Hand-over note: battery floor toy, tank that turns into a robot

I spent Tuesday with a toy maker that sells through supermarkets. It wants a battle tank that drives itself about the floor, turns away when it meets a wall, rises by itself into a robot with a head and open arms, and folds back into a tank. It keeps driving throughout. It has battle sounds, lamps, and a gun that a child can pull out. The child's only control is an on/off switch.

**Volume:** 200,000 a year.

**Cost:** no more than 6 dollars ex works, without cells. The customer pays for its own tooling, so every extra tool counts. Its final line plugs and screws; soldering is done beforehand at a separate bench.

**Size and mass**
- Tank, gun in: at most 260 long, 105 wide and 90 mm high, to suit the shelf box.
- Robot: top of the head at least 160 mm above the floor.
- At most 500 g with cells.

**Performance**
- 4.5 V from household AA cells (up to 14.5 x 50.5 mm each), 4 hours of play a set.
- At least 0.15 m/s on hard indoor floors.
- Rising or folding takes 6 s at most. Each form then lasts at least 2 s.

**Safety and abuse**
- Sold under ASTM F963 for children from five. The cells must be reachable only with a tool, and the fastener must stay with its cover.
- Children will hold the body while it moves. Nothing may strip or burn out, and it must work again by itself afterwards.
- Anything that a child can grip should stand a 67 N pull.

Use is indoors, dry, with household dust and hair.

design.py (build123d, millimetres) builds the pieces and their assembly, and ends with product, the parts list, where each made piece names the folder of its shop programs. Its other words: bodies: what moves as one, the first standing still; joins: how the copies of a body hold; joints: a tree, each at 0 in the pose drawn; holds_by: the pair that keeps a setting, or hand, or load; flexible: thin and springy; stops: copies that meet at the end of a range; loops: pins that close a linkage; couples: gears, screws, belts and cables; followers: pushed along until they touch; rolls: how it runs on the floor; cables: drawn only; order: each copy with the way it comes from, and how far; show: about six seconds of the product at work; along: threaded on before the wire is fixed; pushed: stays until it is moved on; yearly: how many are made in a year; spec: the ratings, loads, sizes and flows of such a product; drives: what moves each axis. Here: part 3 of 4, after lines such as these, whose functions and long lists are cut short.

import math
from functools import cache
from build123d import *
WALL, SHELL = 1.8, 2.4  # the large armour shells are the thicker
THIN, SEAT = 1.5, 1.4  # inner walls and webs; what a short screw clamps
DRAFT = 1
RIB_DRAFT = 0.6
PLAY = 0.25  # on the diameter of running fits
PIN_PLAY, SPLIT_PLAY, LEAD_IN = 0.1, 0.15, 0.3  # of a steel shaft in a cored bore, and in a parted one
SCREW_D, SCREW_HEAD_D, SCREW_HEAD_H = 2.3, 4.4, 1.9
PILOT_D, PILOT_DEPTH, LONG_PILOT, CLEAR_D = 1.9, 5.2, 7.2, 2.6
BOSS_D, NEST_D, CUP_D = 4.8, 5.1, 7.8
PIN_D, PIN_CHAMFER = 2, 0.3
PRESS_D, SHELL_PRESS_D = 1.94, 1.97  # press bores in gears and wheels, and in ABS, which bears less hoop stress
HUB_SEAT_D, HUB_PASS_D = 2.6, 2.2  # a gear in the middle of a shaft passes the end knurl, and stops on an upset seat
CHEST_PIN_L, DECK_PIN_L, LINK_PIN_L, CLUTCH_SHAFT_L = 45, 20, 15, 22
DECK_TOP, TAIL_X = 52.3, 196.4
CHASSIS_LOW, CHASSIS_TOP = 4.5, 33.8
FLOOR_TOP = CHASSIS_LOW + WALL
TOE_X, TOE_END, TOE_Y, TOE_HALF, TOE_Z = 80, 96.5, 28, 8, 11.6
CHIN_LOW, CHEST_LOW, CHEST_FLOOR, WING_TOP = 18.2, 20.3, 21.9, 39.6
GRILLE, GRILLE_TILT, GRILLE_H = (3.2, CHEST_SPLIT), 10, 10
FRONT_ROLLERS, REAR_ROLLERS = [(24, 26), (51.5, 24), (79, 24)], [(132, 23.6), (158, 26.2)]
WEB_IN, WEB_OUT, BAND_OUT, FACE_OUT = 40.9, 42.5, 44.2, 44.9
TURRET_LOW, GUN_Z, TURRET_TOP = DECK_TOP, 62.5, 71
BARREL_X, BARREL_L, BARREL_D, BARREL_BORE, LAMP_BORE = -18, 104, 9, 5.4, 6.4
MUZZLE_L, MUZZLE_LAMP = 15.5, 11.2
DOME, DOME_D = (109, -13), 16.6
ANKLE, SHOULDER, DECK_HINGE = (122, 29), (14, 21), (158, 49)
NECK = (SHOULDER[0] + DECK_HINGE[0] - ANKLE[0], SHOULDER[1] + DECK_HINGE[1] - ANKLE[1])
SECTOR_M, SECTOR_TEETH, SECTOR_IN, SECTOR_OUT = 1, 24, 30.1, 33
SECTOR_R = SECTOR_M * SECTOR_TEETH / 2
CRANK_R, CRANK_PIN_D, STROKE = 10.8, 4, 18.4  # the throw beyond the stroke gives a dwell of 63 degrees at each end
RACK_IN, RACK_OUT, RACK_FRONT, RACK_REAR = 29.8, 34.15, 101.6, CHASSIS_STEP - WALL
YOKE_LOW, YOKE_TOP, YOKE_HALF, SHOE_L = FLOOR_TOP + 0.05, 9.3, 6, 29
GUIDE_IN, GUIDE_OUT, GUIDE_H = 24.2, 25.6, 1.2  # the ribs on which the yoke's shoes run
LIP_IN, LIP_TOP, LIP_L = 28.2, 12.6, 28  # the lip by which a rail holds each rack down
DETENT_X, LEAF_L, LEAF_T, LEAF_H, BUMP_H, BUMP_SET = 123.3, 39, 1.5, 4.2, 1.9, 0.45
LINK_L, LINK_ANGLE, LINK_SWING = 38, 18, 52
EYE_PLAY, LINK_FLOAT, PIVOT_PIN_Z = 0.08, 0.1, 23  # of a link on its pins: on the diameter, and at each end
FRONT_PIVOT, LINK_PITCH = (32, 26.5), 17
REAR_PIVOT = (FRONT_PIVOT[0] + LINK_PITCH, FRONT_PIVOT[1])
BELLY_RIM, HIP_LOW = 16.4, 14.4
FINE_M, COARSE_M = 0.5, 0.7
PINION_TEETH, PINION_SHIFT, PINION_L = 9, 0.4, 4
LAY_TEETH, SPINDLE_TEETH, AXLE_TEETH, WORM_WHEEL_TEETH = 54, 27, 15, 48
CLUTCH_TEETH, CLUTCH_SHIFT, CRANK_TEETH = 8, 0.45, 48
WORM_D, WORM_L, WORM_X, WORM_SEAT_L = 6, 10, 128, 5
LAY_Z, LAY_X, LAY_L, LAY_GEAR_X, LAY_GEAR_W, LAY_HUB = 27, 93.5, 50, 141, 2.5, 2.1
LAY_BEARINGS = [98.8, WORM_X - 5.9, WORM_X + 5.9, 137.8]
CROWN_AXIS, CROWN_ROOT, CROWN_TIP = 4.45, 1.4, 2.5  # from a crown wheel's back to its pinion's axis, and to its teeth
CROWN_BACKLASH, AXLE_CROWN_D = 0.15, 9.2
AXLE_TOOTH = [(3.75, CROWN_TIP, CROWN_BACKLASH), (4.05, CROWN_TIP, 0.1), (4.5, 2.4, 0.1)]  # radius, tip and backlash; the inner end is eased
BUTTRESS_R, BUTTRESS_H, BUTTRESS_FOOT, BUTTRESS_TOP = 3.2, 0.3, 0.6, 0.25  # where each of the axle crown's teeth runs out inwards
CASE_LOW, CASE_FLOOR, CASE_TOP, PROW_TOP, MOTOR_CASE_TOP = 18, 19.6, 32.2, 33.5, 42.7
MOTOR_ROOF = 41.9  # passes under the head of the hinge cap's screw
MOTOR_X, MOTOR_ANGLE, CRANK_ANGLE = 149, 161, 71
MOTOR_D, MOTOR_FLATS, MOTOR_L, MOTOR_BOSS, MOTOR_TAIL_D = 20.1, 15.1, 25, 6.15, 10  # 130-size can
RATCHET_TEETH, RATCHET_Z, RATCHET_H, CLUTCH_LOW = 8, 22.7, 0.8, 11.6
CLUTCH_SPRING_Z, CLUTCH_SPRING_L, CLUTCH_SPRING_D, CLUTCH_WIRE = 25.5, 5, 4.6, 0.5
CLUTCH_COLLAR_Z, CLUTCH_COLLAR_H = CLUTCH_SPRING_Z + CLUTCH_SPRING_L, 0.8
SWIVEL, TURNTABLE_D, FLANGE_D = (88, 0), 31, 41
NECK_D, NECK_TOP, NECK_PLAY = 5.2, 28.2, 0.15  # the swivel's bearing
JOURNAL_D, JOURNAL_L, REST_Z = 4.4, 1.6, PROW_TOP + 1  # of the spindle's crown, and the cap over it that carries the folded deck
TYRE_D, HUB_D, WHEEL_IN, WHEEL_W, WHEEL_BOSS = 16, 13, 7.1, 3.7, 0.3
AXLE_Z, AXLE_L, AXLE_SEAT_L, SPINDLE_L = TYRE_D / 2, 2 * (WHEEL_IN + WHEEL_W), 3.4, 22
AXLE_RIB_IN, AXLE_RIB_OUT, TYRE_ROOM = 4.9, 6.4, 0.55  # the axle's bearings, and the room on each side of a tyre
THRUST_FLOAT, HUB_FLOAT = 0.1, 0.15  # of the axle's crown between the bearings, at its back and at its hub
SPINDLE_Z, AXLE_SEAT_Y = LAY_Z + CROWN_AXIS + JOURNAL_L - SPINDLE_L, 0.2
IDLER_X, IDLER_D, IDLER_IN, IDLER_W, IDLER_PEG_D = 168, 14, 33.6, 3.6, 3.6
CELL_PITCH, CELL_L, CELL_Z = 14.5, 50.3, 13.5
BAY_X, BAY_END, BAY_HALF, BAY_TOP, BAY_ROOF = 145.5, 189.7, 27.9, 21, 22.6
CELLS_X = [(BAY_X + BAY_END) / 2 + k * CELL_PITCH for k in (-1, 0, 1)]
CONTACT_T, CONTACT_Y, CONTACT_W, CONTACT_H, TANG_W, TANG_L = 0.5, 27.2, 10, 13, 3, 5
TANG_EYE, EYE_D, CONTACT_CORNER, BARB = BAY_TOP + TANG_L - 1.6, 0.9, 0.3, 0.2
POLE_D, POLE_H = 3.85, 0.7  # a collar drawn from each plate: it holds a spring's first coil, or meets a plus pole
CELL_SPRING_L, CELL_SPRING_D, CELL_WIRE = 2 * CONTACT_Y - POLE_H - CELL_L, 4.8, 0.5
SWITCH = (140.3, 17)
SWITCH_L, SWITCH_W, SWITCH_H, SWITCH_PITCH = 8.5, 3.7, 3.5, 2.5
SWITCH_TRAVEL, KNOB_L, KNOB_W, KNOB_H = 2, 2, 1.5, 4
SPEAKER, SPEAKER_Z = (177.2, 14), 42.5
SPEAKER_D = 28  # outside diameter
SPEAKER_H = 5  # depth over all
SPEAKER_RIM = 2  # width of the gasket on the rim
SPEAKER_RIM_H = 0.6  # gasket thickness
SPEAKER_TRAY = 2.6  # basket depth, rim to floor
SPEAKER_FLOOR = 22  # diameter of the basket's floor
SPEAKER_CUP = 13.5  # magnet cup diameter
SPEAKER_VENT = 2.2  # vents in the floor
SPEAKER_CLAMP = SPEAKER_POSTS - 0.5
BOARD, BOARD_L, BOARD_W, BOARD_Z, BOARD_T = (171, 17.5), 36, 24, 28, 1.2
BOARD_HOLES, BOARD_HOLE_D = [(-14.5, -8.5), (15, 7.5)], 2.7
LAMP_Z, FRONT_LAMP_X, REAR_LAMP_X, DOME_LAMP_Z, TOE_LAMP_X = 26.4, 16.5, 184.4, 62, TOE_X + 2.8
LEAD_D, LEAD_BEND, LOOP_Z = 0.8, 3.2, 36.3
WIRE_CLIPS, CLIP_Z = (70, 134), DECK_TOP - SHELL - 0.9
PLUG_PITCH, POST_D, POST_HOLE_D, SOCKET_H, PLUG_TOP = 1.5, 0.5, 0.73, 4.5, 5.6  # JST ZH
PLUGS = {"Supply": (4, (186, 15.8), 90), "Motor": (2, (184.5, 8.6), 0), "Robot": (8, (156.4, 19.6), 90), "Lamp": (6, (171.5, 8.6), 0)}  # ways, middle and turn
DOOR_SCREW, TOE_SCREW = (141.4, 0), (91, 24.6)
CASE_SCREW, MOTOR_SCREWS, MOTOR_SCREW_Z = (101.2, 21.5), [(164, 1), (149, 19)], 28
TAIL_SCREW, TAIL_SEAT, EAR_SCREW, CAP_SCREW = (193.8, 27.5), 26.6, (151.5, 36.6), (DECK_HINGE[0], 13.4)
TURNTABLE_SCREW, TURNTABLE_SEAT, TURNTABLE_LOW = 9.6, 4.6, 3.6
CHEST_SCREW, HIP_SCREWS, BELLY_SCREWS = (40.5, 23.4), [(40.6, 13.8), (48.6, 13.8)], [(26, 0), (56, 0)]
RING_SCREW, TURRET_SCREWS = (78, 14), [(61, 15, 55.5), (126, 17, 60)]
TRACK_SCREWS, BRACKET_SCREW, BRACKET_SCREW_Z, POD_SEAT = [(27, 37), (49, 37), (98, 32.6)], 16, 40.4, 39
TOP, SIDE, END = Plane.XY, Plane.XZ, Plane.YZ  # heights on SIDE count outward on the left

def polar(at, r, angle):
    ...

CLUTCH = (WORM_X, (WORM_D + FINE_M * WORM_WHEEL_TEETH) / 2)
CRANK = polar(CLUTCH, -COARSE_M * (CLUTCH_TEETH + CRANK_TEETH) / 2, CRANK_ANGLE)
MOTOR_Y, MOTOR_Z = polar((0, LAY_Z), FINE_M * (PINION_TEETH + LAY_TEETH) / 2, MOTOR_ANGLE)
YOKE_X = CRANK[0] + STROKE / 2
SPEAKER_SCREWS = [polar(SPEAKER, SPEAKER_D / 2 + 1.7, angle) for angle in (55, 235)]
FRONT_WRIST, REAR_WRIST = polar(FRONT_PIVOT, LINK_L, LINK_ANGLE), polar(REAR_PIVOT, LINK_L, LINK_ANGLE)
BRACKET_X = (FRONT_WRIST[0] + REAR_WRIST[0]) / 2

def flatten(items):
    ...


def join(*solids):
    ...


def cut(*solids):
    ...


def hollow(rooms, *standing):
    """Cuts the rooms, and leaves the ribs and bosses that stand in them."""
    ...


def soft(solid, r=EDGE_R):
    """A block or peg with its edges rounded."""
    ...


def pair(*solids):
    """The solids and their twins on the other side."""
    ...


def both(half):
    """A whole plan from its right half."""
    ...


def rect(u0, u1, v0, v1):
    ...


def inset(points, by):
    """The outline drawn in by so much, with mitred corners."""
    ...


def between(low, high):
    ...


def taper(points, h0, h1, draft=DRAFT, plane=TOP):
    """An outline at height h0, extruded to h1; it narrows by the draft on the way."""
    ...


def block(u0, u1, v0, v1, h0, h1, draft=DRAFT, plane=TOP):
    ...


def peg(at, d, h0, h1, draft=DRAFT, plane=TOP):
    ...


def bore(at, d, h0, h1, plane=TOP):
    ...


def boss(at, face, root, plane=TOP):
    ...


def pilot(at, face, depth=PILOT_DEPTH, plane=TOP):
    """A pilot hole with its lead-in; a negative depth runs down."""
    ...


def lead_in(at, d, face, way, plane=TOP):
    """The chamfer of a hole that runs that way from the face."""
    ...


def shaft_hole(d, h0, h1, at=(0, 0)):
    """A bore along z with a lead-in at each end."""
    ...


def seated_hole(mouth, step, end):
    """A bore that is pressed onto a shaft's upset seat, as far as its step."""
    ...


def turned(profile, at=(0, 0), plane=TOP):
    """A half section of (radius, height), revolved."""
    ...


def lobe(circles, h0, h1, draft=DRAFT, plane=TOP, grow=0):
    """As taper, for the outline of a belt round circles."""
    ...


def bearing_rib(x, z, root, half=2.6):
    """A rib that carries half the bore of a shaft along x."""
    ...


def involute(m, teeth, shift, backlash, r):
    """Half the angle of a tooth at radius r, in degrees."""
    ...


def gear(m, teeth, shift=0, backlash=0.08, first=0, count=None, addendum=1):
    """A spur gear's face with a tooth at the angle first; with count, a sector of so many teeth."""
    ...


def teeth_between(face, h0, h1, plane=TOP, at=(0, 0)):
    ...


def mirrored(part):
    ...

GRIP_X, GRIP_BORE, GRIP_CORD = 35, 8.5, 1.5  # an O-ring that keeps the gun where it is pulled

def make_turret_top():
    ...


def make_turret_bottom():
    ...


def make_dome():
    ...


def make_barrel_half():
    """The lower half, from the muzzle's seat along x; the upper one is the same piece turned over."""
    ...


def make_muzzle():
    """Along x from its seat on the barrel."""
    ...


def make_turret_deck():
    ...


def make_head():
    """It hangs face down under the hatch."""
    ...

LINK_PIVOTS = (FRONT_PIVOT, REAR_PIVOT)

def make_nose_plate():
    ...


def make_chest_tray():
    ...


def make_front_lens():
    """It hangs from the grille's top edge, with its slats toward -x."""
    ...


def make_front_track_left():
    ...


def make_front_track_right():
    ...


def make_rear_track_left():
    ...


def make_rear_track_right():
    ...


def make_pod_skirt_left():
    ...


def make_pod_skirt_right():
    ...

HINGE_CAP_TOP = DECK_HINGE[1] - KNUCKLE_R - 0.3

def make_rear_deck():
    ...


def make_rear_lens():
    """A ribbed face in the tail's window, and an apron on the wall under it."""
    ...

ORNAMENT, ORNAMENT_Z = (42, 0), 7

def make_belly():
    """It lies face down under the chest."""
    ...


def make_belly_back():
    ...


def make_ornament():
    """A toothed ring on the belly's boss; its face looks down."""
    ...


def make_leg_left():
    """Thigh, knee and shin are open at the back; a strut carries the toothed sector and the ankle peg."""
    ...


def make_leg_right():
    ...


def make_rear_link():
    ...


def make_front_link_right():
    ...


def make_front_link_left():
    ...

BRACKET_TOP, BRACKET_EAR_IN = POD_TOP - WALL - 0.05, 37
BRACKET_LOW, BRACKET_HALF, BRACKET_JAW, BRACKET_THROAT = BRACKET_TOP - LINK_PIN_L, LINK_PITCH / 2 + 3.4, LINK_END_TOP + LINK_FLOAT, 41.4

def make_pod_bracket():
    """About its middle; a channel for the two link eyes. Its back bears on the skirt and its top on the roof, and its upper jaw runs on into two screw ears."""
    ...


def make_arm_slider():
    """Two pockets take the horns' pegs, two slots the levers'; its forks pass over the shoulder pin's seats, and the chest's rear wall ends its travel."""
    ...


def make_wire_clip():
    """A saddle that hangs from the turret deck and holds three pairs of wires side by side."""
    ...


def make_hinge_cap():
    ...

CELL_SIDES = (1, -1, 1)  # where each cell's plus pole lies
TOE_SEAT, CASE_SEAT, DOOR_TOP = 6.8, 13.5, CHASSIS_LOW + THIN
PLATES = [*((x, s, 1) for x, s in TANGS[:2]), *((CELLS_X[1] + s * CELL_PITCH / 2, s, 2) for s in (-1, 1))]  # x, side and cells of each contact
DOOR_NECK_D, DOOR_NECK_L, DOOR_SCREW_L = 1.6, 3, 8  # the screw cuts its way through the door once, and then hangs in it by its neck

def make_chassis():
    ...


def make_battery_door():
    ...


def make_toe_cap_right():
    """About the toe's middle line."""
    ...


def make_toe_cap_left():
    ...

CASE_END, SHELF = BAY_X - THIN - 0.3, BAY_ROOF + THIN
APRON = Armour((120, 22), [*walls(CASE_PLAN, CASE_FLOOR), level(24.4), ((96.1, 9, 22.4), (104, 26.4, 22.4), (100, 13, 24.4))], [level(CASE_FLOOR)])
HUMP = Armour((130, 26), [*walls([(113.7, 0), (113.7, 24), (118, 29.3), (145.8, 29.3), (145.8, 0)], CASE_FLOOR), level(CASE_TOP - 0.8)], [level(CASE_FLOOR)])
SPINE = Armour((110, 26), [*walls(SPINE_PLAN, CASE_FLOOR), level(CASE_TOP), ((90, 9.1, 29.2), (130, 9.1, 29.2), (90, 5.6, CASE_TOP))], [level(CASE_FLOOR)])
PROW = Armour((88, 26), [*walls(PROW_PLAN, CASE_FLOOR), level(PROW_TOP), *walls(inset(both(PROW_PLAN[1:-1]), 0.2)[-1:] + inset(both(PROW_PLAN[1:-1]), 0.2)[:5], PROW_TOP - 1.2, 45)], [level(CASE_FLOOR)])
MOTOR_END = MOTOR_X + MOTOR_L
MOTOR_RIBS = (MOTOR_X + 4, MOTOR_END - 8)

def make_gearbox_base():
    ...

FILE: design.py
def make_gearbox_cover():
    """The green front of the base; it is also the upper half of the gearbox."""
    gear_house, motor_house = rect(138, 146.4, MOTOR_Y - 12.1, 16.2), rect(143, MOTOR_END - 1, MOTOR_Y - 12, MOTOR_Y + 12)
    collar_top, journal_top = CLUTCH_COLLAR_Z + CLUTCH_COLLAR_H, SPINDLE_Z + SPINDLE_L
    (x0, y0), (x1, y1) = MOTOR_SCREWS
    with BuildPart() as cover:
        join(APRON.body(), HUMP.body(1), SPINE.body(), PROW.body(), taper(gear_house, CASE_FLOOR, MOTOR_CASE_TOP, RIB_DRAFT), taper(motor_house, BAY_ROOF, MOTOR_ROOF, RIB_DRAFT))
        join(pair(soft(peg(CLUTCH, 13, CASE_TOP - 1.8, 35.4, 12)), peg(CASE_SCREW, 8.6, CASE_FLOOR, 24.8, 3)), taper(both([(82.2, 3.4), (90, 4.6), (92.6, 3.4)]), PROW_TOP - 0.5, REST_Z, 20))
        join(SPINE.plate(both([(105, 2), (107.5, 4.6), (121, 4.6)]), 0.5), [SPINE.line([(x, -2), (x + 2.4, 2)], 0.9) for x in (109, 112, 115)])
        join(PROW.line([(95.6, -5.6), (94.2, -2), (94.2, 2), (95.6, 5.6)]), SPINE.line([(103.4, -4.8), (101, -2), (101, 2), (103.4, 4.8)], 0.4, 1.4), pair([APRON.line([(x, 11.4), (x + 3.6, 16.6)]) for x in (102, 105, 108)]))
        # the inside: bearings, motor ribs, screw bosses and ears, wire notches
        rooms = [APRON.room(THIN), HUMP.room(THIN), SPINE.room(THIN), PROW.room(THIN), peg(CLUTCH, 26.4, CASE_FLOOR - 1, CASE_TOP - 2.4, RIB_DRAFT), taper(inset(gear_house, THIN), CASE_FLOOR - 1, MOTOR_CASE_TOP - THIN, RIB_DRAFT),
                 block(143.2, MOTOR_END + 1, MOTOR_Y - 10.5, MOTOR_Y + 10.5, CASE_FLOOR - 1, MOTOR_ROOF - THIN, RIB_DRAFT), *pair(peg(CLUTCH, 9, CASE_TOP - 3, 33.9, 12))]
        hollow(rooms, [bearing_rib(x, LAY_Z, 41) for x in LAY_BEARINGS], peg(SWIVEL, 7.6, LAY_Z + CROWN_AXIS + 0.25, PROW_TOP, -DRAFT), peg(CLUTCH, 5.2, collar_top + 0.1, 35, -DRAFT),
               [block(x - 0.7, x + 0.7, MOTOR_Y - 6, MOTOR_Y + 6, MOTOR_Z + MOTOR_FLATS / 2 + 0.05, MOTOR_ROOF, -DRAFT) for x in MOTOR_RIBS])
        join(pair(boss(CASE_SCREW, CASE_SEAT + THIN, 23.4)))
        cut(block(CASE_END - 0.1, 150, -31, 31, 18, BAY_ROOF + 0.05, RIB_DRAFT), block(141, 150, 16.5, 31, 18, MOTOR_SCREW_Z, RIB_DRAFT), block(141, 150, -31, MOTOR_Y - 12.4, 18, 27, RIB_DRAFT), block(148, 180, -31, MOTOR_Y - 9, 18, 27, RIB_DRAFT), block(x0 - 3.3, x0 + 3.3, MOTOR_Y + 10, 0, 18, MOTOR_SCREW_Z, RIB_DRAFT))
        ears = [(x0, y0, 3), (x0, y0 - 4, 3)], [(x1, y1, 3), (x1 - 4, y1, 3)]
        join([lobe(ear, MOTOR_SCREW_Z, MOTOR_SCREW_Z + SEAT, 2) & limit for ear, limit in zip(ears, (block(150, 180, MOTOR_Y + 11.2, 10, 20, 40, 0), block(145, 160, 10, 30, 20, 40, 0)))])
        cut(bore((0, LAY_Z), PIN_D + SPLIT_PLAY, 97, 139.2, END), bore(SWIVEL, JOURNAL_D + SPLIT_PLAY, 26, journal_top + 0.1), lead_in(SWIVEL, JOURNAL_D + SPLIT_PLAY, LAY_Z + CROWN_AXIS + 0.25, 1))
        cut(bore(CLUTCH, PIN_D + PIN_PLAY, 30, CLUTCH_LOW + CLUTCH_SHAFT_L + 0.3), lead_in(CLUTCH, PIN_D + PIN_PLAY, collar_top + 0.1, 1), pair(pilot(CASE_SCREW, CASE_SEAT + THIN, LONG_PILOT)), [bore(at, CLEAR_D, 27, 31) for at in MOTOR_SCREWS])
    return cover.part


def bump(base, tip):
    """The plan of the detent's bump on the right, from y = base in to its tip; its flanks lie at 45 degrees."""
    return [(DETENT_X + s * (0.3 + y - tip), y) for s, y in ((-1, base), (-1, tip), (1, tip), (1, base))]


SHOE_IN, SHOE_REAR = GUIDE_OUT + 0.1, BAY_X - THIN - 0.5


def make_yoke():
    """The slot is widened by two arcs of the crank's own radius, in which its pin dwells."""
    seat, free = RACK_IN - BUMP_H + BUMP_SET, RACK_IN - BUMP_H
    flank = [(7.3, free - 0.3), (2.2, RACK_IN - 0.25), (0.95, seat + 0.65), (0.15, seat - 0.15)]  # entry ramp, land that slopes into the notch, notch
    detent = [(DETENT_X + s * u, y) for s in (-1, 1) for u, y in flank[::-s]]
    front, rear, dwell_r = YOKE_X - YOKE_HALF, YOKE_X + YOKE_HALF, CRANK_R + CRANK_PIN_D / 2 + 0.03
    plan = [(front, SHOE_IN), (SHOE_REAR - SHOE_L, SHOE_IN), (SHOE_REAR - SHOE_L, free - 0.3), *detent, (SHOE_REAR, free - 0.3), (SHOE_REAR, SHOE_IN), (rear, SHOE_IN)]
    with BuildPart() as yoke:
        with BuildSketch(TOP.offset(YOKE_LOW)):
            Polygon(*both(plan)[::-1], align=None)
            with Locations((YOKE_X, CRANK[1])):
                SlotCenterToCenter(2 * CRANK_R + 0.6, CRANK_PIN_D + PLAY, rotation=90, mode=Mode.SUBTRACT)
        extrude(amount=YOKE_TOP - YOKE_LOW)
        cut(bore(CRANK, 2 * dwell_r, FLOOR_TOP, YOKE_TOP + 1) & bore((CRANK[0] + STROKE, CRANK[1]), 2 * dwell_r, FLOOR_TOP, YOKE_TOP + 1))
        cut(pair(block(front - 1, rear + 1, GUIDE_IN - 0.3, SHOE_IN, FLOOR_TOP, FLOOR_TOP + GUIDE_H + 0.2, 0)))
    return yoke.part


@cache
def make_rack_left():
    """The leaf is drawn free, so its bump stands BUMP_SET into the yoke's notch."""
    pitch, pitch_z, lean = math.pi * SECTOR_M, ANKLE[1] - SECTOR_R, math.tan(math.radians(20))
    teeth = [(ANKLE[0] + (k + 0.5) * pitch + s * (pitch / 4 - 0.05 - h * lean), pitch_z + h) for k in range(-2, 7) for s, h in ((-1, -1.25), (-1, 0.95), (1, 0.95), (1, -1.25))]
    front, rear, leaf_top, nose_top, lip_rear = DETENT_X - LEAF_L / 2, DETENT_X + LEAF_L / 2, YOKE_LOW + LEAF_H, 13.2, RACK_REAR - 2.3
    outline = [(RACK_FRONT, YOKE_LOW), (RACK_REAR, YOKE_LOW), (RACK_REAR, teeth[-1][1]), *teeth[::-1], (teeth[0][0], nose_top), (RACK_FRONT + 2, nose_top), (RACK_FRONT, nose_top - 1)]
    with BuildPart() as rack:
        join(taper(outline, RACK_IN, RACK_OUT, 0, SIDE), block(lip_rear - LIP_L, lip_rear, leaf_top + 0.8, LIP_TOP, RACK_IN + 0.1, LIP_IN, 0, SIDE))
        cut(block(front, rear, leaf_top, leaf_top + 0.8, RACK_IN - 1, RACK_OUT + 1, 0, SIDE), block(front, rear, 0, leaf_top + 0.1, RACK_IN + LEAF_T, RACK_OUT + 1, 0, SIDE))
        cut(block(RACK_FRONT - 1, teeth[0][0] - 0.6, nose_top - 1, 14, RACK_OUT - 1.7, RACK_OUT + 1, 0, SIDE))  # passes under the toe cap
        join(taper([(x, -y) for x, y in bump(RACK_IN + 0.1, RACK_IN - BUMP_H)], YOKE_LOW, YOKE_TOP, 0))
    return rack.part


def make_rack_right():
    return mirrored(make_rack_left())


# Gears, each about its own axis


def make_pinion():
    with BuildPart() as pinion:
        add(teeth_between(gear(FINE_M, PINION_TEETH, PINION_SHIFT, 0.06, addendum=0.9), 0, PINION_L))
        cut(shaft_hole(PRESS_D, 0, PINION_L))
    return pinion.part


def make_lay_gear():
    with BuildPart() as wheel:
        add(teeth_between(gear(FINE_M, LAY_TEETH, -PINION_SHIFT), 0, LAY_GEAR_W))
        cut(turned([(2.5, 1.4), (11.2, 1.4), (11.4, LAY_GEAR_W), (2.4, LAY_GEAR_W)]))
        join(peg((0, 0), 5, 0, -LAY_HUB))
        cut(shaft_hole(PRESS_D, -LAY_HUB, LAY_GEAR_W))
    return wheel.part


def crown_section(teeth, r, tip=CROWN_TIP, backlash=CROWN_BACKLASH):
    """A face tooth for the pinion, at radius r: its pressure angle grows from the inner end to the outer."""
    base, rolling = FINE_M * PINION_TEETH / 2 * math.cos(math.radians(20)), r * PINION_TEETH / teeth
    thick = 2 * math.pi * r / teeth - 2 * rolling * math.radians(involute(FINE_M, PINION_TEETH, PINION_SHIFT, 0, rolling)) - backlash
    half = lambda z: thick / 2 + (CROWN_AXIS - z - rolling) * math.tan(math.acos(base / rolling))
    return [(r, s * half(z), z) for s, z in ((-1, CROWN_ROOT), (1, CROWN_ROOT), (1, tip), (-1, tip))]


def crown_wheel(teeth, d, sections):
    tooth = Solid.make_loft([Wire.make_polygon(section) for section in sections], True)
    join(bore((0, 0), d, 0, CROWN_ROOT), [tooth.rotate(Axis.Z, 360 * k / teeth) for k in range(teeth)])


def make_spindle_crown():
    """It hangs teeth down: its journal runs in the cover, and its hub keeps the drum from dropping out."""
    hub = LAY_Z + CROWN_AXIS - NECK_TOP - 0.25
    pitch = FINE_M * SPINDLE_TEETH / 2
    inner, outer = pitch * 0.96, pitch * 1.13
    with BuildPart() as crown:
        crown_wheel(SPINDLE_TEETH, 2 * outer + 0.4, [crown_section(SPINDLE_TEETH, r) for r in (inner, outer)])
        join(peg((0, 0), 7, CROWN_ROOT, hub), bore((0, 0), JOURNAL_D, 0, -JOURNAL_L))
        cut(shaft_hole(PRESS_D, -JOURNAL_L, hub))
    return crown.part


def make_axle_crown():
    """Its teeth are buttressed to bear the motor's stall, and the boss on its back takes their thrust. Its hub reaches the other bearing, so it alone locates the axle."""
    hub, thrust = CROWN_AXIS + AXLE_RIB_IN - HUB_FLOAT, CROWN_AXIS - AXLE_RIB_IN + THRUST_FLOAT
    buttress = [(BUTTRESS_R, w / 2, CROWN_ROOT + h) for w, h in ((-BUTTRESS_FOOT, 0), (BUTTRESS_FOOT, 0), (BUTTRESS_TOP, BUTTRESS_H), (-BUTTRESS_TOP, BUTTRESS_H))]
    with BuildPart() as crown:
        crown_wheel(AXLE_TEETH, AXLE_CROWN_D, [buttress, *(crown_section(AXLE_TEETH, *station) for station in AXLE_TOOTH)])
        join(peg((0, 0), 4.8, CROWN_ROOT, hub), bore((0, 0), 4.2, 0, thrust))
        cut(seated_hole(hub, CROWN_AXIS - AXLE_SEAT_Y - AXLE_SEAT_L, thrust))
    return crown.part


def make_worm():
    """One right-hand start, with a gap on its +x side at mid length."""
    lead, lean = math.pi * FINE_M, math.tan(math.radians(20))
    root, tip = WORM_D / 2 - 1.25 * FINE_M, WORM_D / 2 + 0.9 * FINE_M
    half = lambda r: lead / 4 + (r - WORM_D / 2) * lean
    gap = Face(Wire.make_polygon([(r, 0, s * half(r)) for r, s in ((root, -1), (tip + 0.1, -1), (tip + 0.1, 1), (root, 1))]))
    groove = Solid.sweep(gap, Wire([Edge.make_helix(lead, lead, WORM_D / 2)]), is_frenet=True)
    with BuildPart() as worm:
        Cylinder(tip, WORM_L, rotation=(0, 0, 90))
        for k in range(-4, 4):
            cut(groove.moved(Pos(Z=k * lead)))
        cut(seated_hole(-WORM_L / 2, WORM_SEAT_L / 2, WORM_L / 2))
    return worm.part


def ratchet(z, way, first):
    """Face teeth with 45 degree ramps, which ride over each other against the clutch spring."""
    half = 180 / RATCHET_TEETH

    def tooth(angle):
        width = lambda r: 2 * r * math.tan(math.radians(half / 2))
        ramp = RATCHET_H / 2
        ends = [[Vector(r, s * (width(r) / 2 - 0.02 + g * ramp), z + way * h).rotate(Axis.Z, angle) for s, g, h in ((-1, 1, 0), (1, 1, 0), (1, -1, RATCHET_H), (-1, -1, RATCHET_H))] for r in (3.6, 5.7)]
        return between(*ends)

    return [tooth(first + 2 * half * k) for k in range(RATCHET_TEETH)]


def make_worm_wheel():
    back = RATCHET_Z + RATCHET_H
    with BuildPart() as wheel:
        add(teeth_between(gear(FINE_M, WORM_WHEEL_TEETH, 0, 0.12, 270, addendum=0.9), LAY_Z - 1.2, LAY_Z + 1.2))
        join(peg((0, 0), 12.2, LAY_Z - 1, back), peg((0, 0), 5, back, RATCHET_Z + 0.2), ratchet(back, -1, 180 / RATCHET_TEETH))
        cut(peg((0, 0), 8.4, LAY_Z + 1.2, CLUTCH_SPRING_Z, 30), shaft_hole(PIN_D + SPLIT_PLAY, RATCHET_Z + 0.2, CLUTCH_SPRING_Z))
    return wheel.part


def make_clutch_pinion():
    first = CRANK_ANGLE + 180 + 180 / CLUTCH_TEETH
    with BuildPart() as pinion:
        add(teeth_between(gear(COARSE_M, CLUTCH_TEETH, CLUTCH_SHIFT, 0.08, first, addendum=0.85), CLUTCH_LOW, 17.6))
        join(peg((0, 0), 7.8, 21.1, 17.6, 0.5), bore((0, 0), 12, 21.1, RATCHET_Z), ratchet(RATCHET_Z, 1, 0))
        cut(bore((0, 0), PRESS_D, 11, 24), lead_in((0, 0), PRESS_D, RATCHET_Z, -1))
    return pinion.part


def make_crank_gear():
    low, high, pin = 12, 17, (CRANK_R, 0)
    with BuildPart() as crank:
        add(teeth_between(gear(COARSE_M, CRANK_TEETH, -CLUTCH_SHIFT, 0.12, CRANK_ANGLE), low, high))
        cut(turned([(5.5, low + 2.2), (13.2, low + 2.2), (13.3, high), (5.4, high)]))
        join(peg(pin, 6.4, low, 9.7, 8), peg(pin, CRANK_PIN_D, 9.7, FLOOR_TOP + 0.4, 0.5))
        cut(bore((0, 0), 5.2, low, high), bore((0, 0), 7.2, low + 2.2, high), bore((0, 0), 6.5, low, low + 0.3), peg(pin, 2.6, low + 2.2, 10.4, 3))
    return crank.part


# Bump-and-go unit, about the swivel's axis


def axle_ribs(root):
    return pair(block(-3.4, 3.4, AXLE_RIB_IN, AXLE_RIB_OUT, AXLE_Z, root, -RIB_DRAFT))


def make_turntable():
    r, roof = TURNTABLE_D / 2, CASE_LOW - 0.2
    screws, pinion_top = [(s * TURNTABLE_SCREW, 0) for s in (-1, 1)], SPINDLE_Z + PINION_L
    with BuildPart() as drum:
        join(peg((0, 0), TURNTABLE_D, TURNTABLE_LOW, roof))
        fillet(drum.edges().sort_by(Axis.Z)[-1], 1.2)
        join(peg((0, 0), 8, roof, CASE_LOW, 20), peg((0, 0), NECK_D, CASE_LOW, NECK_TOP - LEAD_IN, 0.5), peg((0, 0), NECK_D - 0.18, NECK_TOP - LEAD_IN, NECK_TOP, 45))  # thrust ring and neck
        # wells over the tyres, bearings and bosses
        cut(peg((0, 0), 2 * (r - THIN), TURNTABLE_LOW, roof - THIN), pair(block(-4.6, 4.6, WHEEL_IN - 0.2, WHEEL_IN + WHEEL_W + 0.6, roof - 2, TYRE_D + 0.8, 5)))
        join(axle_ribs(roof - 1), peg((0, 0), 4.6, pinion_top + 0.2, roof - 1, -DRAFT), [boss(at, TURNTABLE_SEAT + THIN, roof - 1) for at in screws])
        cut(shaft_hole(PIN_D + PIN_PLAY, pinion_top + 0.2, NECK_TOP), bore((0, AXLE_Z), PIN_D + SPLIT_PLAY, -7, 7, SIDE), [pilot(at, TURNTABLE_SEAT + THIN, 8) for at in screws])
    return drum.part


def make_turntable_cover():
    r, drum, low, high = FLANGE_D / 2, TURNTABLE_D / 2, TURNTABLE_LOW - 1.3, TURNTABLE_LOW
    screws = [(s * TURNTABLE_SCREW, 0) for s in (-1, 1)]
    with BuildPart() as cover:
        join(turned([(0, low), (r - 2.4, low), (r, high - 0.8), (r - 0.1, high + 0.1), (r - 2.6, high + 0.1), (r - 3, high + 0.5), (drum + 0.2, high + 0.5), (drum + 0.1, high), (0, high)]))
        # wheel slots, crown pocket, bearings and screw cups
        join(axle_ribs(high - 0.5), [peg(at, CUP_D - 0.4, TURNTABLE_SEAT + THIN, high - 0.5, -DRAFT) for at in screws])
        cut(pair(block(-7.4, 7.4, WHEEL_IN - TYRE_ROOM, WHEEL_IN + WHEEL_W + TYRE_ROOM, 0.5, 4, 0)), bore((0, AXLE_Z), AXLE_CROWN_D + 0.4, -CROWN_AXIS - 0.3, CROWN_TIP - CROWN_AXIS + 0.3, SIDE), bore((0, AXLE_Z), PIN_D + SPLIT_PLAY, -7, 7, SIDE))
        cut([[peg(at, NEST_D - 0.2, TURNTABLE_SEAT, 1, -DRAFT), bore(at, CLEAR_D, 4, 7)] for at in screws])
    return cover.part


def disc_wheel(d, width, hole, collar=0):
    with BuildPart() as wheel:
        Cylinder(d / 2, width, align=(Align.CENTER, Align.CENTER, Align.MIN))
        chamfer(wheel.edges().filter_by(GeomType.CIRCLE), 0.4)
        if collar:
            join(bore((0, 0), hole + 2, 0, -collar))
        cut(turned([(hole / 2 + 1.4, 1.6), (d / 2 - 1.5, 1.6), (d / 2 - 1.4, width), (hole / 2 + 1.3, width)]), shaft_hole(hole, -collar, width))
    return wheel.part


def make_wheel():
    return disc_wheel(HUB_D, WHEEL_W, PRESS_D, WHEEL_BOSS)


def make_idler():
    return disc_wheel(IDLER_D, IDLER_W, IDLER_PEG_D + PLAY)


def make_tyre():
    with BuildPart() as tyre:
        Cylinder(TYRE_D / 2, WHEEL_W, align=(Align.CENTER, Align.CENTER, Align.MIN))
        fillet(tyre.edges().filter_by(GeomType.CIRCLE), 0.6)
        Hole(HUB_D / 2 - 0.25)  # stretched 4 % onto its wheel
    return tyre.part


# Steel pins, springs and contacts

CLUTCH_COLLAR = (CLUTCH_SPRING_D + 0.2, CLUTCH_COLLAR_Z - CLUTCH_LOW, CLUTCH_COLLAR_H)  # diameter, place and length of what is upset on a shaft
WORM_SEAT = (HUB_SEAT_D, WORM_X - WORM_SEAT_L / 2 - LAY_X, WORM_SEAT_L)
CROWN_SEAT = (HUB_SEAT_D, AXLE_L / 2 + AXLE_SEAT_Y, AXLE_SEAT_L)


def pin(length, upset=None):
    with BuildPart() as part:
        Cylinder(PIN_D / 2, length, align=(Align.CENTER, Align.CENTER, Align.MIN))
        chamfer(part.edges().filter_by(GeomType.CIRCLE), PIN_CHAMFER)
        if upset:
            d, z, long = upset
            join(bore((0, 0), d, z, z + long))
    return part.part


def make_chest_pin():
    return pin(CHEST_PIN_L)


def make_deck_pin():
    return pin(DECK_PIN_L)


def make_link_pin():
    return pin(LINK_PIN_L)


def make_clutch_shaft():
    return pin(CLUTCH_SHAFT_L, CLUTCH_COLLAR)


def make_lay_shaft():
    return pin(LAY_L, WORM_SEAT)


def make_spindle():
    return pin(SPINDLE_L)


def make_axle():
    return pin(AXLE_L, CROWN_SEAT)


def coil(d, wire, length):
    with BuildPart() as spring:
        Cylinder(d / 2, length, align=(Align.CENTER, Align.CENTER, Align.MIN))
        Hole(d / 2 - wire)
    return spring.part


def make_clutch_spring():
    return coil(CLUTCH_SPRING_D, CLUTCH_WIRE, CLUTCH_SPRING_L)


def make_cell_spring():
    return coil(CELL_SPRING_D, CELL_WIRE, CELL_SPRING_L)


def contact_outline(cells):
    """A plate for one or two cells, with a tang over each whose barbs catch on top of the bay's roof."""
    half, top = (CONTACT_W + (cells - 1) * CELL_PITCH) / 2, BAY_TOP - CELL_Z
    middles = [((cells - 1) / 2 - k) * CELL_PITCH for k in range(cells)]
    roof = BAY_ROOF - CELL_Z
    edge = [(0, top), (0, roof + 0.1), (BARB, roof + 0.5), (0, roof + 2), (0, top + TANG_L)]
    tangs = [(x + s * (TANG_W / 2 + out), y) for x in middles for s in (1, -1) for out, y in edge[::s]]
    return [(-half, top - CONTACT_H), (half, top - CONTACT_H), (half, top), *tangs, (-half, top)], [(x, TANG_EYE - CELL_Z) for x in middles]


def contact(cells):
    outline, eyes = contact_outline(cells)
    with BuildPart() as plate:
        with BuildSketch() as blank:
            Polygon(*outline, align=None)
            fillet(blank.vertices(), CONTACT_CORNER)
            with Locations(*eyes):
                Circle(EYE_D / 2, mode=Mode.SUBTRACT)
        extrude(amount=CONTACT_T)
        join([bore((x, 0), POLE_D, 0, -POLE_H) for x, _ in eyes])
        cut([bore((x, 0), POLE_D - CONTACT_T, 1, -1) for x, _ in eyes])
    return plate.part


def make_contact_tab():
    return contact(1)


def make_contact_bridge():
    return contact(2)


def posts(ways, middle=(0, 0), turn=0):
    return [polar(middle, (k - (ways - 1) / 2) * PLUG_PITCH, turn) for k in range(ways)]


def make_board():
    with BuildPart() as board:
        with BuildSketch():
            Rectangle(BOARD_L, BOARD_W)
            with Locations(*BOARD_HOLES):
                Circle(BOARD_HOLE_D / 2, mode=Mode.SUBTRACT)
            with Locations(*((x - BOARD[0], y - BOARD[1]) for plug in PLUGS.values() for x, y in posts(*plug))):
                Circle(POST_HOLE_D / 2, mode=Mode.SUBTRACT)
        extrude(amount=BOARD_T)
    return board.part


# Bought parts


def make_screw(length, neck=0):
    with BuildPart() as screw:
        r, head = SCREW_D / 2, SCREW_HEAD_D / 2
        join(turned([(0, -length), (0.25, -length), (r, 1.84 - length), (r, 0), (head, 0), (head, 1.1), (1.45, SCREW_HEAD_H), (0, SCREW_HEAD_H)]))
        if neck:
            cut(turned([(DOOR_NECK_D / 2, 0), (r + 0.1, 0), (r + 0.1, -neck), (DOOR_NECK_D / 2, -neck)]))
        cut(block(-1.2, 1.2, -0.3, 0.3, SCREW_HEAD_H, 0.9, 5), block(-0.3, 0.3, -1.2, 1.2, SCREW_HEAD_H, 0.9, 5))
    return screw.part


def make_washer(hole, d, thick):
    return coil(d, (d - hole) / 2, thick)


def make_gun_grip():
    with BuildPart() as ring:
        Torus((GRIP_BORE + GRIP_CORD) / 2, GRIP_CORD / 2)
    return ring.part


def make_cell():
    with BuildPart() as cell:
        join(turned([(0, 0), (6.75, 0), (7.15, 0.5), (7.15, 48.6), (6.75, 49.1), (2.55, 49.1), (2.55, CELL_L), (0, CELL_L)]))
    return cell.part


def make_lamp(d, high):
    with BuildPart() as lamp:
        Cylinder(d / 2, high, align=(Align.CENTER, Align.CENTER, Align.MIN))
        fillet(lamp.edges().sort_by(Axis.Z)[-1], d / 2 - 0.15)
        join(bore((0, 0), d + 0.8, 0, 1), [block(x - 0.25, x + 0.25, -0.25, 0.25, 0, -4, 0) for x in (-1.25, 1.25)])
    return lamp.part


def make_socket(ways):
    """The posts stand off the middle of its shroud, so the plug fits one way only."""
    half = (ways + 1) * PLUG_PITCH / 2
    with BuildPart() as socket:
        join(block(-half, half, -2.2, 1.3, 0, SOCKET_H, 0))
        cut(block(0.45 - half, half - 0.45, -1.7, 0.85, 1, SOCKET_H + 1, 0))
        join([bore(at, POST_D, -2.7, 3.6) for at in posts(ways)])
    return socket.part


def make_plug(ways):
    half = (ways + 1) * PLUG_PITCH / 2
    with BuildPart() as plug:
        join(block(0.45 - half, half - 0.45, -1.7, 0.85, 1, PLUG_TOP, 0), block(-half, half, -2.2, 0.85, PLUG_TOP - 0.7, PLUG_TOP, 0))
        cut([bore(at, POST_D - 0.02, 0, 4) for at in posts(ways)])
    return plug.part


def make_motor():
    can = lambda d, flats, z0, z1: bore((0, 0), d, z0, z1) & block(-d, d, -flats / 2, flats / 2, z0, z1, 0)
    with BuildPart() as motor:
        join(can(MOTOR_D, MOTOR_FLATS, 0, 5 - MOTOR_L))
        fillet(motor.faces().sort_by(Axis.Z)[-1].edges(), 0.9)
        join(can(MOTOR_D - 1, MOTOR_FLATS - 1, 5 - MOTOR_L, -MOTOR_L), bore((0, 0), MOTOR_BOSS, 0, 1.6), bore((0, 0), MOTOR_TAIL_D, -MOTOR_L, -MOTOR_L - 2), [block(x - 0.2, x + 0.2, -1, 1, -MOTOR_L, -MOTOR_L - 3, 0) for x in (-6.6, 6.6)])
        cut(bore((0, 0), PIN_D + 0.04, -2.6, 2))
    return motor.part


def make_motor_shaft():
    with BuildPart() as shaft:
        join(bore((0, 0), PIN_D, -2.5, 9))
        chamfer(shaft.edges().group_by(Axis.Z)[-1], 0.2)
    return shaft.part


def make_speaker_basket():
    a, b, g = SPEAKER_D / 2 - SPEAKER_RIM - 0.8, SPEAKER_FLOOR / 2, -SPEAKER_RIM_H
    with BuildPart() as basket:
        with BuildSketch(Plane.XZ):  # 0.5 mm sheet, pressed to a tray with a flat rim
            with BuildLine():
                Polyline((0, -SPEAKER_TRAY), (b, -SPEAKER_TRAY), (a, g), (SPEAKER_D / 2, g), (SPEAKER_D / 2, g - 0.5), (a + 0.5, g - 0.5), (b + 0.4, -SPEAKER_TRAY - 0.5), (0, -SPEAKER_TRAY - 0.5), close=True)
            make_face()
        revolve(axis=Axis.Z)
        with PolarLocations((SPEAKER_CUP + SPEAKER_FLOOR) / 4, 6):
            Cylinder(SPEAKER_VENT / 2, 100, mode=Mode.SUBTRACT)
        with Locations((0, 0, -SPEAKER_H)):
            Cylinder(SPEAKER_CUP / 2, SPEAKER_H - SPEAKER_TRAY, align=(Align.CENTER, Align.CENTER, Align.MIN))  # the magnet in its cup
        fillet(basket.edges().group_by(Axis.Z)[0], 0.5)
    return basket.part


def make_speaker_cone():
    a, g, c = SPEAKER_D / 2 - SPEAKER_RIM, -SPEAKER_RIM_H, SPEAKER_CUP * 0.36
    roll, low = 0.07 * SPEAKER_D, -SPEAKER_TRAY + 0.6
    with BuildPart() as cone:
        with BuildSketch(Plane.XZ):  # rim, roll, cone and dome: one curve drawn twice, 0.25 mm apart
            with BuildLine():
                for up in (0, 0.25):
                    Line((a - 0.02, g + up), (a - 0.8, g + up))
                    ThreePointArc((a - 0.8, g + up), (a - 0.8 - roll / 2, g + up + 0.1 * roll), (a - 0.8 - roll, g + up))
                    Line((a - 0.8 - roll, g + up), (c, low + up))
                    ThreePointArc((c, low + up), (c / 2, low + up + 0.19 * c), (0, low + up + 0.25 * c))
                Line((a - 0.02, g), (a - 0.02, g + 0.25))
                Line((0, low + 0.25 * c), (0, low + 0.25 * c + 0.25))
            make_face()
        revolve(axis=Axis.Z)
    return cone.part


def make_speaker_gasket():
    with BuildPart() as gasket:
        Cylinder(SPEAKER_D / 2, SPEAKER_RIM_H, align=(Align.CENTER, Align.CENTER, Align.MAX))
        Cylinder(SPEAKER_D / 2 - SPEAKER_RIM, SPEAKER_RIM_H, align=(Align.CENTER, Align.CENTER, Align.MAX), mode=Mode.SUBTRACT)
    return gasket.part


def make_speaker_terminals():
    wide = (SPEAKER_FLOOR - SPEAKER_CUP) / 2 - 0.6
    with BuildPart() as terminals:
        with Locations((0, -(SPEAKER_FLOOR + SPEAKER_CUP) / 4, -SPEAKER_TRAY - 0.5)):
            Box(SPEAKER_CUP * 0.38, wide, 0.6, align=(Align.CENTER, Align.CENTER, Align.MAX))
        with Locations((-SPEAKER_CUP * 0.1, -(SPEAKER_FLOOR + SPEAKER_CUP) / 4, -SPEAKER_TRAY - 1.1), (SPEAKER_CUP * 0.1, -(SPEAKER_FLOOR + SPEAKER_CUP) / 4, -SPEAKER_TRAY - 1.1)):
            Cylinder(min(wide, SPEAKER_CUP * 0.2) * 0.4, 0.2, align=(Align.CENTER, Align.CENTER, Align.MAX))  # solder
    return terminals.part


def make_switch_body():
    with BuildPart() as body:
        Box(SWITCH_L - 0.4, SWITCH_W - 0.4, SWITCH_H, align=(Align.CENTER, Align.CENTER, Align.MIN))
        with Locations((0, 0, SWITCH_H)):
            Box(SWITCH_L, SWITCH_W, SWITCH_H - 0.8, align=(Align.CENTER, Align.CENTER, Align.MAX))
            Box(KNOB_L + SWITCH_TRAVEL + 0.2, KNOB_W + 0.2, 2, mode=Mode.SUBTRACT)
        with Locations(*[(k * SWITCH_PITCH, 0, -1.2) for k in (-1, 0, 1)]):
            Box(0.6, 0.4, 4)
    return body.part


def make_switch_lever():
    with BuildPart() as lever:
        with Locations((-SWITCH_TRAVEL / 2, 0, SWITCH_H - 0.95)):
            Box(KNOB_L, KNOB_W, KNOB_H + 0.95, align=(Align.CENTER, Align.CENTER, Align.MIN))
    return lever.part


# Assembly

X, Y, Z = (1, 0, 0), (0, 1, 0), (0, 0, 1)
FORE, LEFT, DOWN = (-1, 0, 0), (0, -1, 0), (0, 0, -1)
SIDES = {"left": -1, "right": 1}


def place(origin, z_dir=Z, x_dir=None):
    return Location(Plane(origin, x_dir or (Y if z_dir[0] else X), z_dir))


def sided(x, y, z):
    return [(x, s * y, z) for s in SIDES.values()]


def on_side(spots, out):
    return [((x, s * out, z), s) for s in SIDES.values() for x, z in spots]


def toward(angle, plane=TOP):
    return tuple(plane.from_local_coords(polar((0, 0), 1, angle)))

# Each group of screws: the places of their heads, and the way they come from.
SHORT_SCREWS = {
    "crank": [((*CRANK, 11.7), DOWN)],
    "motor": [((*at, MOTOR_SCREW_Z + SEAT), Z) for at in MOTOR_SCREWS],
    "toes": [(at, DOWN) for at in sided(*TOE_SCREW, TOE_SEAT)],
    "board": [((BOARD[0] + u, BOARD[1] + v, BOARD_Z + BOARD_T), Z) for u, v in BOARD_HOLES],
    "rear tracks": [(at, (0, s, 0)) for at, s in on_side(REAR_ROLLERS, WEB_IN + SEAT)],
    "hinge": [(at, DOWN) for at in sided(*CAP_SCREW, HINGE_CAP_TOP - SEAT)],
    **{f"{name} pod": [((x, s * POD_SEAT, z), (0, -s, 0)) for x, z in TRACK_SCREWS] for name, s in SIDES.items()},
    "belly": [*(((*at, BELLY_RIM + SEAT), Z) for at in BELLY_SCREWS), *(((*at, BELLY_RIM), Z) for at in both(HIP_SCREWS))],
    "speaker": [((*at, SPEAKER_CLAMP), DOWN) for at in SPEAKER_SCREWS],
}
LONG_SCREWS = {
    "turntable": [((SWIVEL[0] + s * TURNTABLE_SCREW, 0, TURNTABLE_SEAT), DOWN) for s in (-1, 1)],
    "case": [(at, DOWN) for at in sided(*CASE_SCREW, CASE_SEAT)],
    "deck": [(at, DOWN) for at in sided(*EAR_SCREW, CHASSIS_TOP - THIN)],
    "turret": [(at, DOWN) for spot in TURRET_SCREWS for at in sided(*spot)],
    "ring": [(at, DOWN) for at in sided(*RING_SCREW, DECK_TOP - SHELL)],
    "chest": [(at, DOWN) for at in sided(*CHEST_SCREW, CHEST_LOW)],
    **{f"{name} pod": [((BRACKET_X + k * BRACKET_SCREW, s * BRACKET_EAR_IN, BRACKET_SCREW_Z), (0, -s, 0)) for k in (-1, 1)] for name, s in SIDES.items()},
}
LAMPS = {  # flange, and the way the light goes
    "rear": ((REAR_LAMP_X, 0, LAMP_Z), X),
    "front": ((FRONT_LAMP_X, 0, LAMP_Z), FORE),
    "dome": ((*DOME, DOME_LAMP_Z), Z),
    "muzzle": ((BARREL_X + MUZZLE_LAMP, 0, GUN_Z), FORE),
}

if __name__ == "__main__":
    barrel_half, rear_link, bracket, pinion = make_barrel_half(), make_rear_link(), make_pod_bracket(), make_pinion()
    wheel, tyre, idler, link_pin, chest_pin = make_wheel(), make_tyre(), make_idler(), make_link_pin(), make_chest_pin()
    cell, cell_spring, tab, bridge = make_cell(), make_cell_spring(), make_contact_tab(), make_contact_bridge()
    screw, long_screw, tail_screw, toe_lamp = make_screw(6), make_screw(8), make_screw(12), make_lamp(3, 5.2)
    wire_clip = make_wire_clip()
    motor_at = place((MOTOR_X, MOTOR_Y, MOTOR_Z), FORE)
    switch_at = place((*SWITCH, FLOOR_TOP + SWITCH_H), DOWN, Y)
    wheels_at = [place((SWIVEL[0], s * WHEEL_IN, AXLE_Z), (0, s, 0)) for s in SIDES.values()]
    contact_at = lambda x, s: place((x, s * CONTACT_Y, CELL_Z), (0, s, 0), (-s, 0, 0))
    speaker_at = Pos(*SPEAKER, SPEAKER_Z) * Rot(Z=-90)
    plug_at = {name: Pos(*middle, BOARD_Z + BOARD_T) * Rot(Z=turn) for name, (_, middle, turn) in PLUGS.items()}
    assembly = Compound(children=[
        make_chassis(),  # Chassis-1
        make_battery_door(),  # Battery door-1
        make_gearbox_base(),  # Gearbox base-1
        make_gearbox_cover(),  # Gearbox cover-1
        Pos(Y=-TOE_Y) * make_toe_cap_left(),  # Toe cap left-1
        Pos(Y=TOE_Y) * make_toe_cap_right(),  # Toe cap right-1
        make_rear_track_left(),  # Rear track left-1
        make_rear_track_right(),  # Rear track right-1
        make_rear_deck(),  # Rear deck-1
        make_rear_lens(),  # Rear lens-1
        make_hinge_cap(),  # Hinge cap-1
        *[place((IDLER_X, s * IDLER_IN, IDLER_D / 2), (0, s, 0)) * idler for s in SIDES.values()],  # Idler
        Pos(SWIVEL) * make_turntable(),  # Turntable-1
        Pos(SWIVEL) * make_turntable_cover(),  # Turntable cover-1
        place((SWIVEL[0], -AXLE_L / 2, AXLE_Z), Y) * make_axle(),  # Axle-1
        place((SWIVEL[0], CROWN_AXIS, AXLE_Z), LEFT, Z) * make_axle_crown(),  # Axle crown-1
        *[at * wheel for at in wheels_at],  # Wheel
        *[at * tyre for at in wheels_at],  # Tyre
        Pos(*SWIVEL, SPINDLE_Z) * make_spindle(),  # Spindle-1
        place((*SWIVEL, LAY_Z + CROWN_AXIS), DOWN) * make_spindle_crown(),  # Spindle crown-1
        motor_at * make_motor(),  # Motor-1
        motor_at * make_motor_shaft(),  # Motor shaft-1
        place((LAY_GEAR_X - 0.7, MOTOR_Y, MOTOR_Z), X, toward(MOTOR_ANGLE + 180, END)) * pinion,  # Pinion-1
        place((LAY_X, 0, LAY_Z), X, toward(90 + 180 / PINION_TEETH, END)) * pinion,  # Pinion-2
        place((*SWIVEL, SPINDLE_Z), Z, toward(90 + 180 / PINION_TEETH)) * pinion,  # Pinion-3
        place((LAY_X, 0, LAY_Z), X) * make_lay_shaft(),  # Lay shaft-1
        place((LAY_GEAR_X, 0, LAY_Z), X, toward(MOTOR_ANGLE + 180 / LAY_TEETH, END)) * make_lay_gear(),  # Lay gear-1
        place((WORM_X, 0, LAY_Z), X) * make_worm(),  # Worm-1
        Pos(CLUTCH) * make_worm_wheel(),  # Worm wheel-1
        Pos(CLUTCH) * make_clutch_pinion(),  # Clutch pinion-1
        Pos(*CLUTCH, CLUTCH_LOW) * make_clutch_shaft(),  # Clutch shaft-1
        Pos(*CLUTCH, CLUTCH_SPRING_Z) * make_clutch_spring(),  # Clutch spring-1
        Pos(CRANK) * make_crank_gear(),  # Crank gear-1
        Pos(*CRANK, 11.7) * make_washer(2.7, 6, 0.5),  # Crank washer-1
        make_yoke(),  # Yoke-1
        make_rack_left(),  # Rack left-1
        make_rack_right(),  # Rack right-1
        make_leg_left(),  # Leg left-1
        make_leg_right(),  # Leg right-1
        make_belly(),  # Belly-1
        make_belly_back(),  # Belly back-1
        Pos(*ORNAMENT, ORNAMENT_Z) * make_ornament(),  # Ornament-1
        make_chest_tray(),  # Chest tray-1
        make_nose_plate(),  # Nose plate-1
        Pos(GRILLE[0], 0, GRILLE[1]) * Rot(Y=-GRILLE_TILT) * make_front_lens(),  # Front lens-1
        make_arm_slider(),  # Arm slider-1
        *[place((x, -CHEST_PIN_L / 2, z), Y) * chest_pin for x, z in (SHOULDER, NECK)],  # Chest pin
        Pos(FRONT_PIVOT[0], -FRONT_PIVOT[1]) * Rot(Z=-LINK_ANGLE) * make_front_link_left(),  # Front link left-1
        Pos(FRONT_PIVOT) * Rot(Z=LINK_ANGLE) * make_front_link_right(),  # Front link right-1
        *[Pos(REAR_PIVOT[0], s * REAR_PIVOT[1]) * Rot(Z=s * LINK_ANGLE) * rear_link for s in SIDES.values()],  # Rear link
        *[Pos(X=BRACKET_X) * Rot(Z=turn) * bracket for turn in (0, 180)],  # Pod bracket
        *[Pos(x, s * y, z) * link_pin for spots, z in (((FRONT_WRIST, REAR_WRIST), BRACKET_LOW), (LINK_PIVOTS, PIVOT_PIN_Z)) for s in SIDES.values() for x, y in spots],  # Link pin
        make_pod_skirt_left(),  # Pod skirt left-1
        make_pod_skirt_right(),  # Pod skirt right-1
        make_front_track_left(),  # Front track left-1
        make_front_track_right(),  # Front track right-1
        make_turret_deck(),  # Turret deck-1
        place((DECK_HINGE[0], -DECK_PIN_L / 2, DECK_HINGE[1]), Y) * make_deck_pin(),  # Deck pin-1
        make_head(),  # Head-1
        make_turret_bottom(),  # Turret bottom-1
        make_turret_top(),  # Turret top-1
        Pos(*DOME, TURRET_TOP - SHELL) * make_dome(),  # Dome-1
        *[Pos(BARREL_X, 0, GUN_Z) * Rot(X=turn) * barrel_half for turn in (0, 180)],  # Barrel half
        Pos(BARREL_X, 0, GUN_Z) * make_muzzle(),  # Muzzle-1
        place((GRIP_X, 0, GUN_Z), X) * make_gun_grip(),  # Gun grip-1
        *[Pos(x, 0, DECK_TOP - SHELL) * wire_clip for x in WIRE_CLIPS],  # Wire clip
        *[place((x, s * (CONTACT_Y - POLE_H - CELL_L), CELL_Z), (0, s, 0)) * cell for x, s in zip(CELLS_X, CELL_SIDES)],  # Cell
        *[place((x, -s * CONTACT_Y, CELL_Z), (0, s, 0)) * cell_spring for x, s in zip(CELLS_X, CELL_SIDES)],  # Cell spring
        *[contact_at(x, s) * tab for x, s, cells in PLATES if cells == 1],  # Contact tab
        *[contact_at(x, s) * bridge for x, s, cells in PLATES if cells == 2],  # Contact bridge
        switch_at * make_switch_body(),  # Switch-1
        switch_at * make_switch_lever(),  # Switch lever-1
        Pos(*BOARD, BOARD_Z) * make_board(),  # Board-1
        plug_at["Supply"] * make_socket(PLUGS["Supply"][0]),  # Supply socket-1
        plug_at["Supply"] * make_plug(PLUGS["Supply"][0]),  # Supply plug-1
        plug_at["Motor"] * make_socket(PLUGS["Motor"][0]),  # Motor socket-1
        plug_at["Motor"] * make_plug(PLUGS["Motor"][0]),  # Motor plug-1
        plug_at["Robot"] * make_socket(PLUGS["Robot"][0]),  # Robot socket-1
        plug_at["Robot"] * make_plug(PLUGS["Robot"][0]),  # Robot plug-1
        plug_at["Lamp"] * make_socket(PLUGS["Lamp"][0]),  # Lamp socket-1
        plug_at["Lamp"] * make_plug(PLUGS["Lamp"][0]),  # Lamp plug-1
        speaker_at * make_speaker_basket(),  # Speaker-1
        speaker_at * make_speaker_cone(),  # Speaker cone-1
        speaker_at * make_speaker_gasket(),  # Speaker gasket-1
        speaker_at * make_speaker_terminals(),  # Speaker terminals-1
        *[Pos(*at, SPEAKER_CLAMP) * make_washer(2.7, 6, 0.5) for at in SPEAKER_SCREWS],  # Speaker washer
        place(*LAMPS["rear"]) * make_lamp(5, 8.6),  # Rear lamp-1
        place(*LAMPS["front"]) * make_lamp(5, 8.6),  # Front lamp-1
        place(*LAMPS["dome"]) * make_lamp(5, 8.6),  # Dome lamp-1
        place(*LAMPS["muzzle"]) * make_lamp(5, 8.6),  # Muzzle lamp-1
        *[place(at, FORE, Z) * toe_lamp for at in sided(TOE_LAMP_X, TOE_Y, TOE_Z)],  # Toe lamp
        *[place(at, way) * screw for group in SHORT_SCREWS.values() for at, way in group],  # Screw
        *[place(at, way) * long_screw for group in LONG_SCREWS.values() for at, way in group],  # Long screw
        place((*DOOR_SCREW, CHASSIS_LOW), DOWN) * make_screw(DOOR_SCREW_L, DOOR_NECK_L),  # Door screw-1
        *[place(at, DOWN) * tail_screw for at in sided(*TAIL_SCREW, TAIL_SEAT)],  # Tail screw
    ])


def copies(name, *numbers):
    return [f"{name}-{n}" for n in numbers]


def screw_spots(*groups):
    """The copy and the way it comes from, for each screw of these groups."""
    kinds = {"Screw": SHORT_SCREWS, "Long screw": LONG_SCREWS}
    spots = {kind: [(group, way) for group, places in table.items() for _, way in places] for kind, table in kinds.items()}
    return [(f"{kind}-{n}", way) for kind in kinds for n, (group, way) in enumerate(spots[kind], 1) if group in groups]


def screws(*groups):
    return [copy for copy, _ in screw_spots(*groups)]


def made(material, finish, *names):
    return {name: {"folder": name.lower().replace(" ", "_"), "material": material, "finish": finish} for name in names}


def hinge(name, on, moves, at, axis, *span):
    return {"name": name, "type": "hinge", "on": on, "moves": moves, "at": at, "axis": axis, **({"range": span} if span else {})}


def slide(name, on, moves, at, axis, *span):
    return {"name": name, "type": "slide", "on": on, "moves": moves, "at": at, "axis": axis, "range": span}


def mid(pivot):
    return pivot[0], 0, pivot[1]


def put(names, way=None, travel=40, **more):
    return {"put": [names] if isinstance(names, str) else names, **({"from": way, "travel": travel} if way else {}), **more}


def moved_in(names, *path):
    return put(names, path=path)


def group(name, *steps):
    return {"group": name, "steps": flatten(steps)}


def screwed(*groups):
    """A step for each way that the screws of these groups come from."""
    spots = screw_spots(*groups)
    return [put([copy for copy, way in spots if way == side], side, 30) for side in dict.fromkeys(way for _, way in spots)]


def lead(finish, *way):
    """A wire along straight runs with round corners. A body's name says what carries the corners after it."""
    body, corners, through = "base", [], []
    for item in way:
        body = item if isinstance(item, str) else body
        corners += [] if isinstance(item, str) else [(body, Vector(item))]
    runs = [b - a for (_, a), (_, b) in zip(corners, corners[1:])]
    wanted = [0, *(LEAD_BEND * math.tan(math.radians(a.get_angle(b)) / 2) + 0.2 for a, b in zip(runs, runs[1:])), 0]
    shares = [1, *(min(1, (run.length - 0.4) / max(a + b, 0.1)) for run, a, b in zip(runs, wanted, wanted[1:])), 1]
    backs = [back * min(a, b) for back, a, b in zip(wanted, shares, shares[1:])]
    tidy = lambda vector: [round(c, 2) for c in vector]
    for k, ahead in enumerate(run.normalized() for run in runs):
        for (body, at), step in ((corners[k], backs[k]), (corners[k + 1], -backs[k + 1])):
            through.append([body, tidy(at + ahead * step), tidy(ahead)])
    return {"d": LEAD_D, "finish": f"{finish} PVC", "through": through}


def to_plug(name, k, *way):
    """The last corners of a wire, as x and y from its post and z, and its end in the plug."""
    (x, y), top = posts(*PLUGS[name])[k], BOARD_Z + BOARD_T + PLUG_TOP
    return "base", *((x + u, y + v, z) for u, v, z in way), (x, y, top + 2.8), (x, y, top)


def twin(finish, body, legs, out, way, plug, first, *last):
    """Two wires from a part's legs, side by side along the way, to two neighbouring ways of a plug."""
    beside = lambda s: [item if isinstance(item, str) else Vector(item) + Vector(0.3, 0.3, 0.3) * s for item in way]
    return [lead(colour, body, leg, Vector(leg) + Vector(out), *beside(2 * k - 1), *to_plug(plug, first + k, *last)) for k, (colour, leg) in enumerate(zip((finish, "black"), legs))]


def lamp_legs(*spot):
    return [(place(*spot) * Pos(x, 0, -4)).position for x in (-1.25, 1.25)]


def through_tongue(y):
    """Through the rear clip and along the turret deck's hinge tongue, then down in a bight that feeds the hinge."""
    return [(WIRE_CLIPS[1] - 8, y, CLIP_Z), (152, y, CLIP_Z), "base", (149.6 - y * 0.8, y + 4, LOOP_Z)]


def from_robot(finish, body, legs, out, way, lane):
    """A pair to the robot's plug, by a loop of 70 mm over the board: it is plugged in before the robot is lowered."""
    x, y, far = 148.2 + 1.4 * lane, 32.6 - 1.4 * lane, 178 - 1.4 * lane
    return twin(finish, body, legs, out, [*way, (x, y, LOOP_Z), (far, y, LOOP_Z)], "Robot", 2 * lane, (far - PLUGS["Robot"][1][0], 0, LOOP_Z))


def round_edge(u, v, z):
    """From under the board, round its edge."""
    return (u, v, z), (u, v, BOARD_Z + BOARD_T + PLUG_TOP + 2.8)
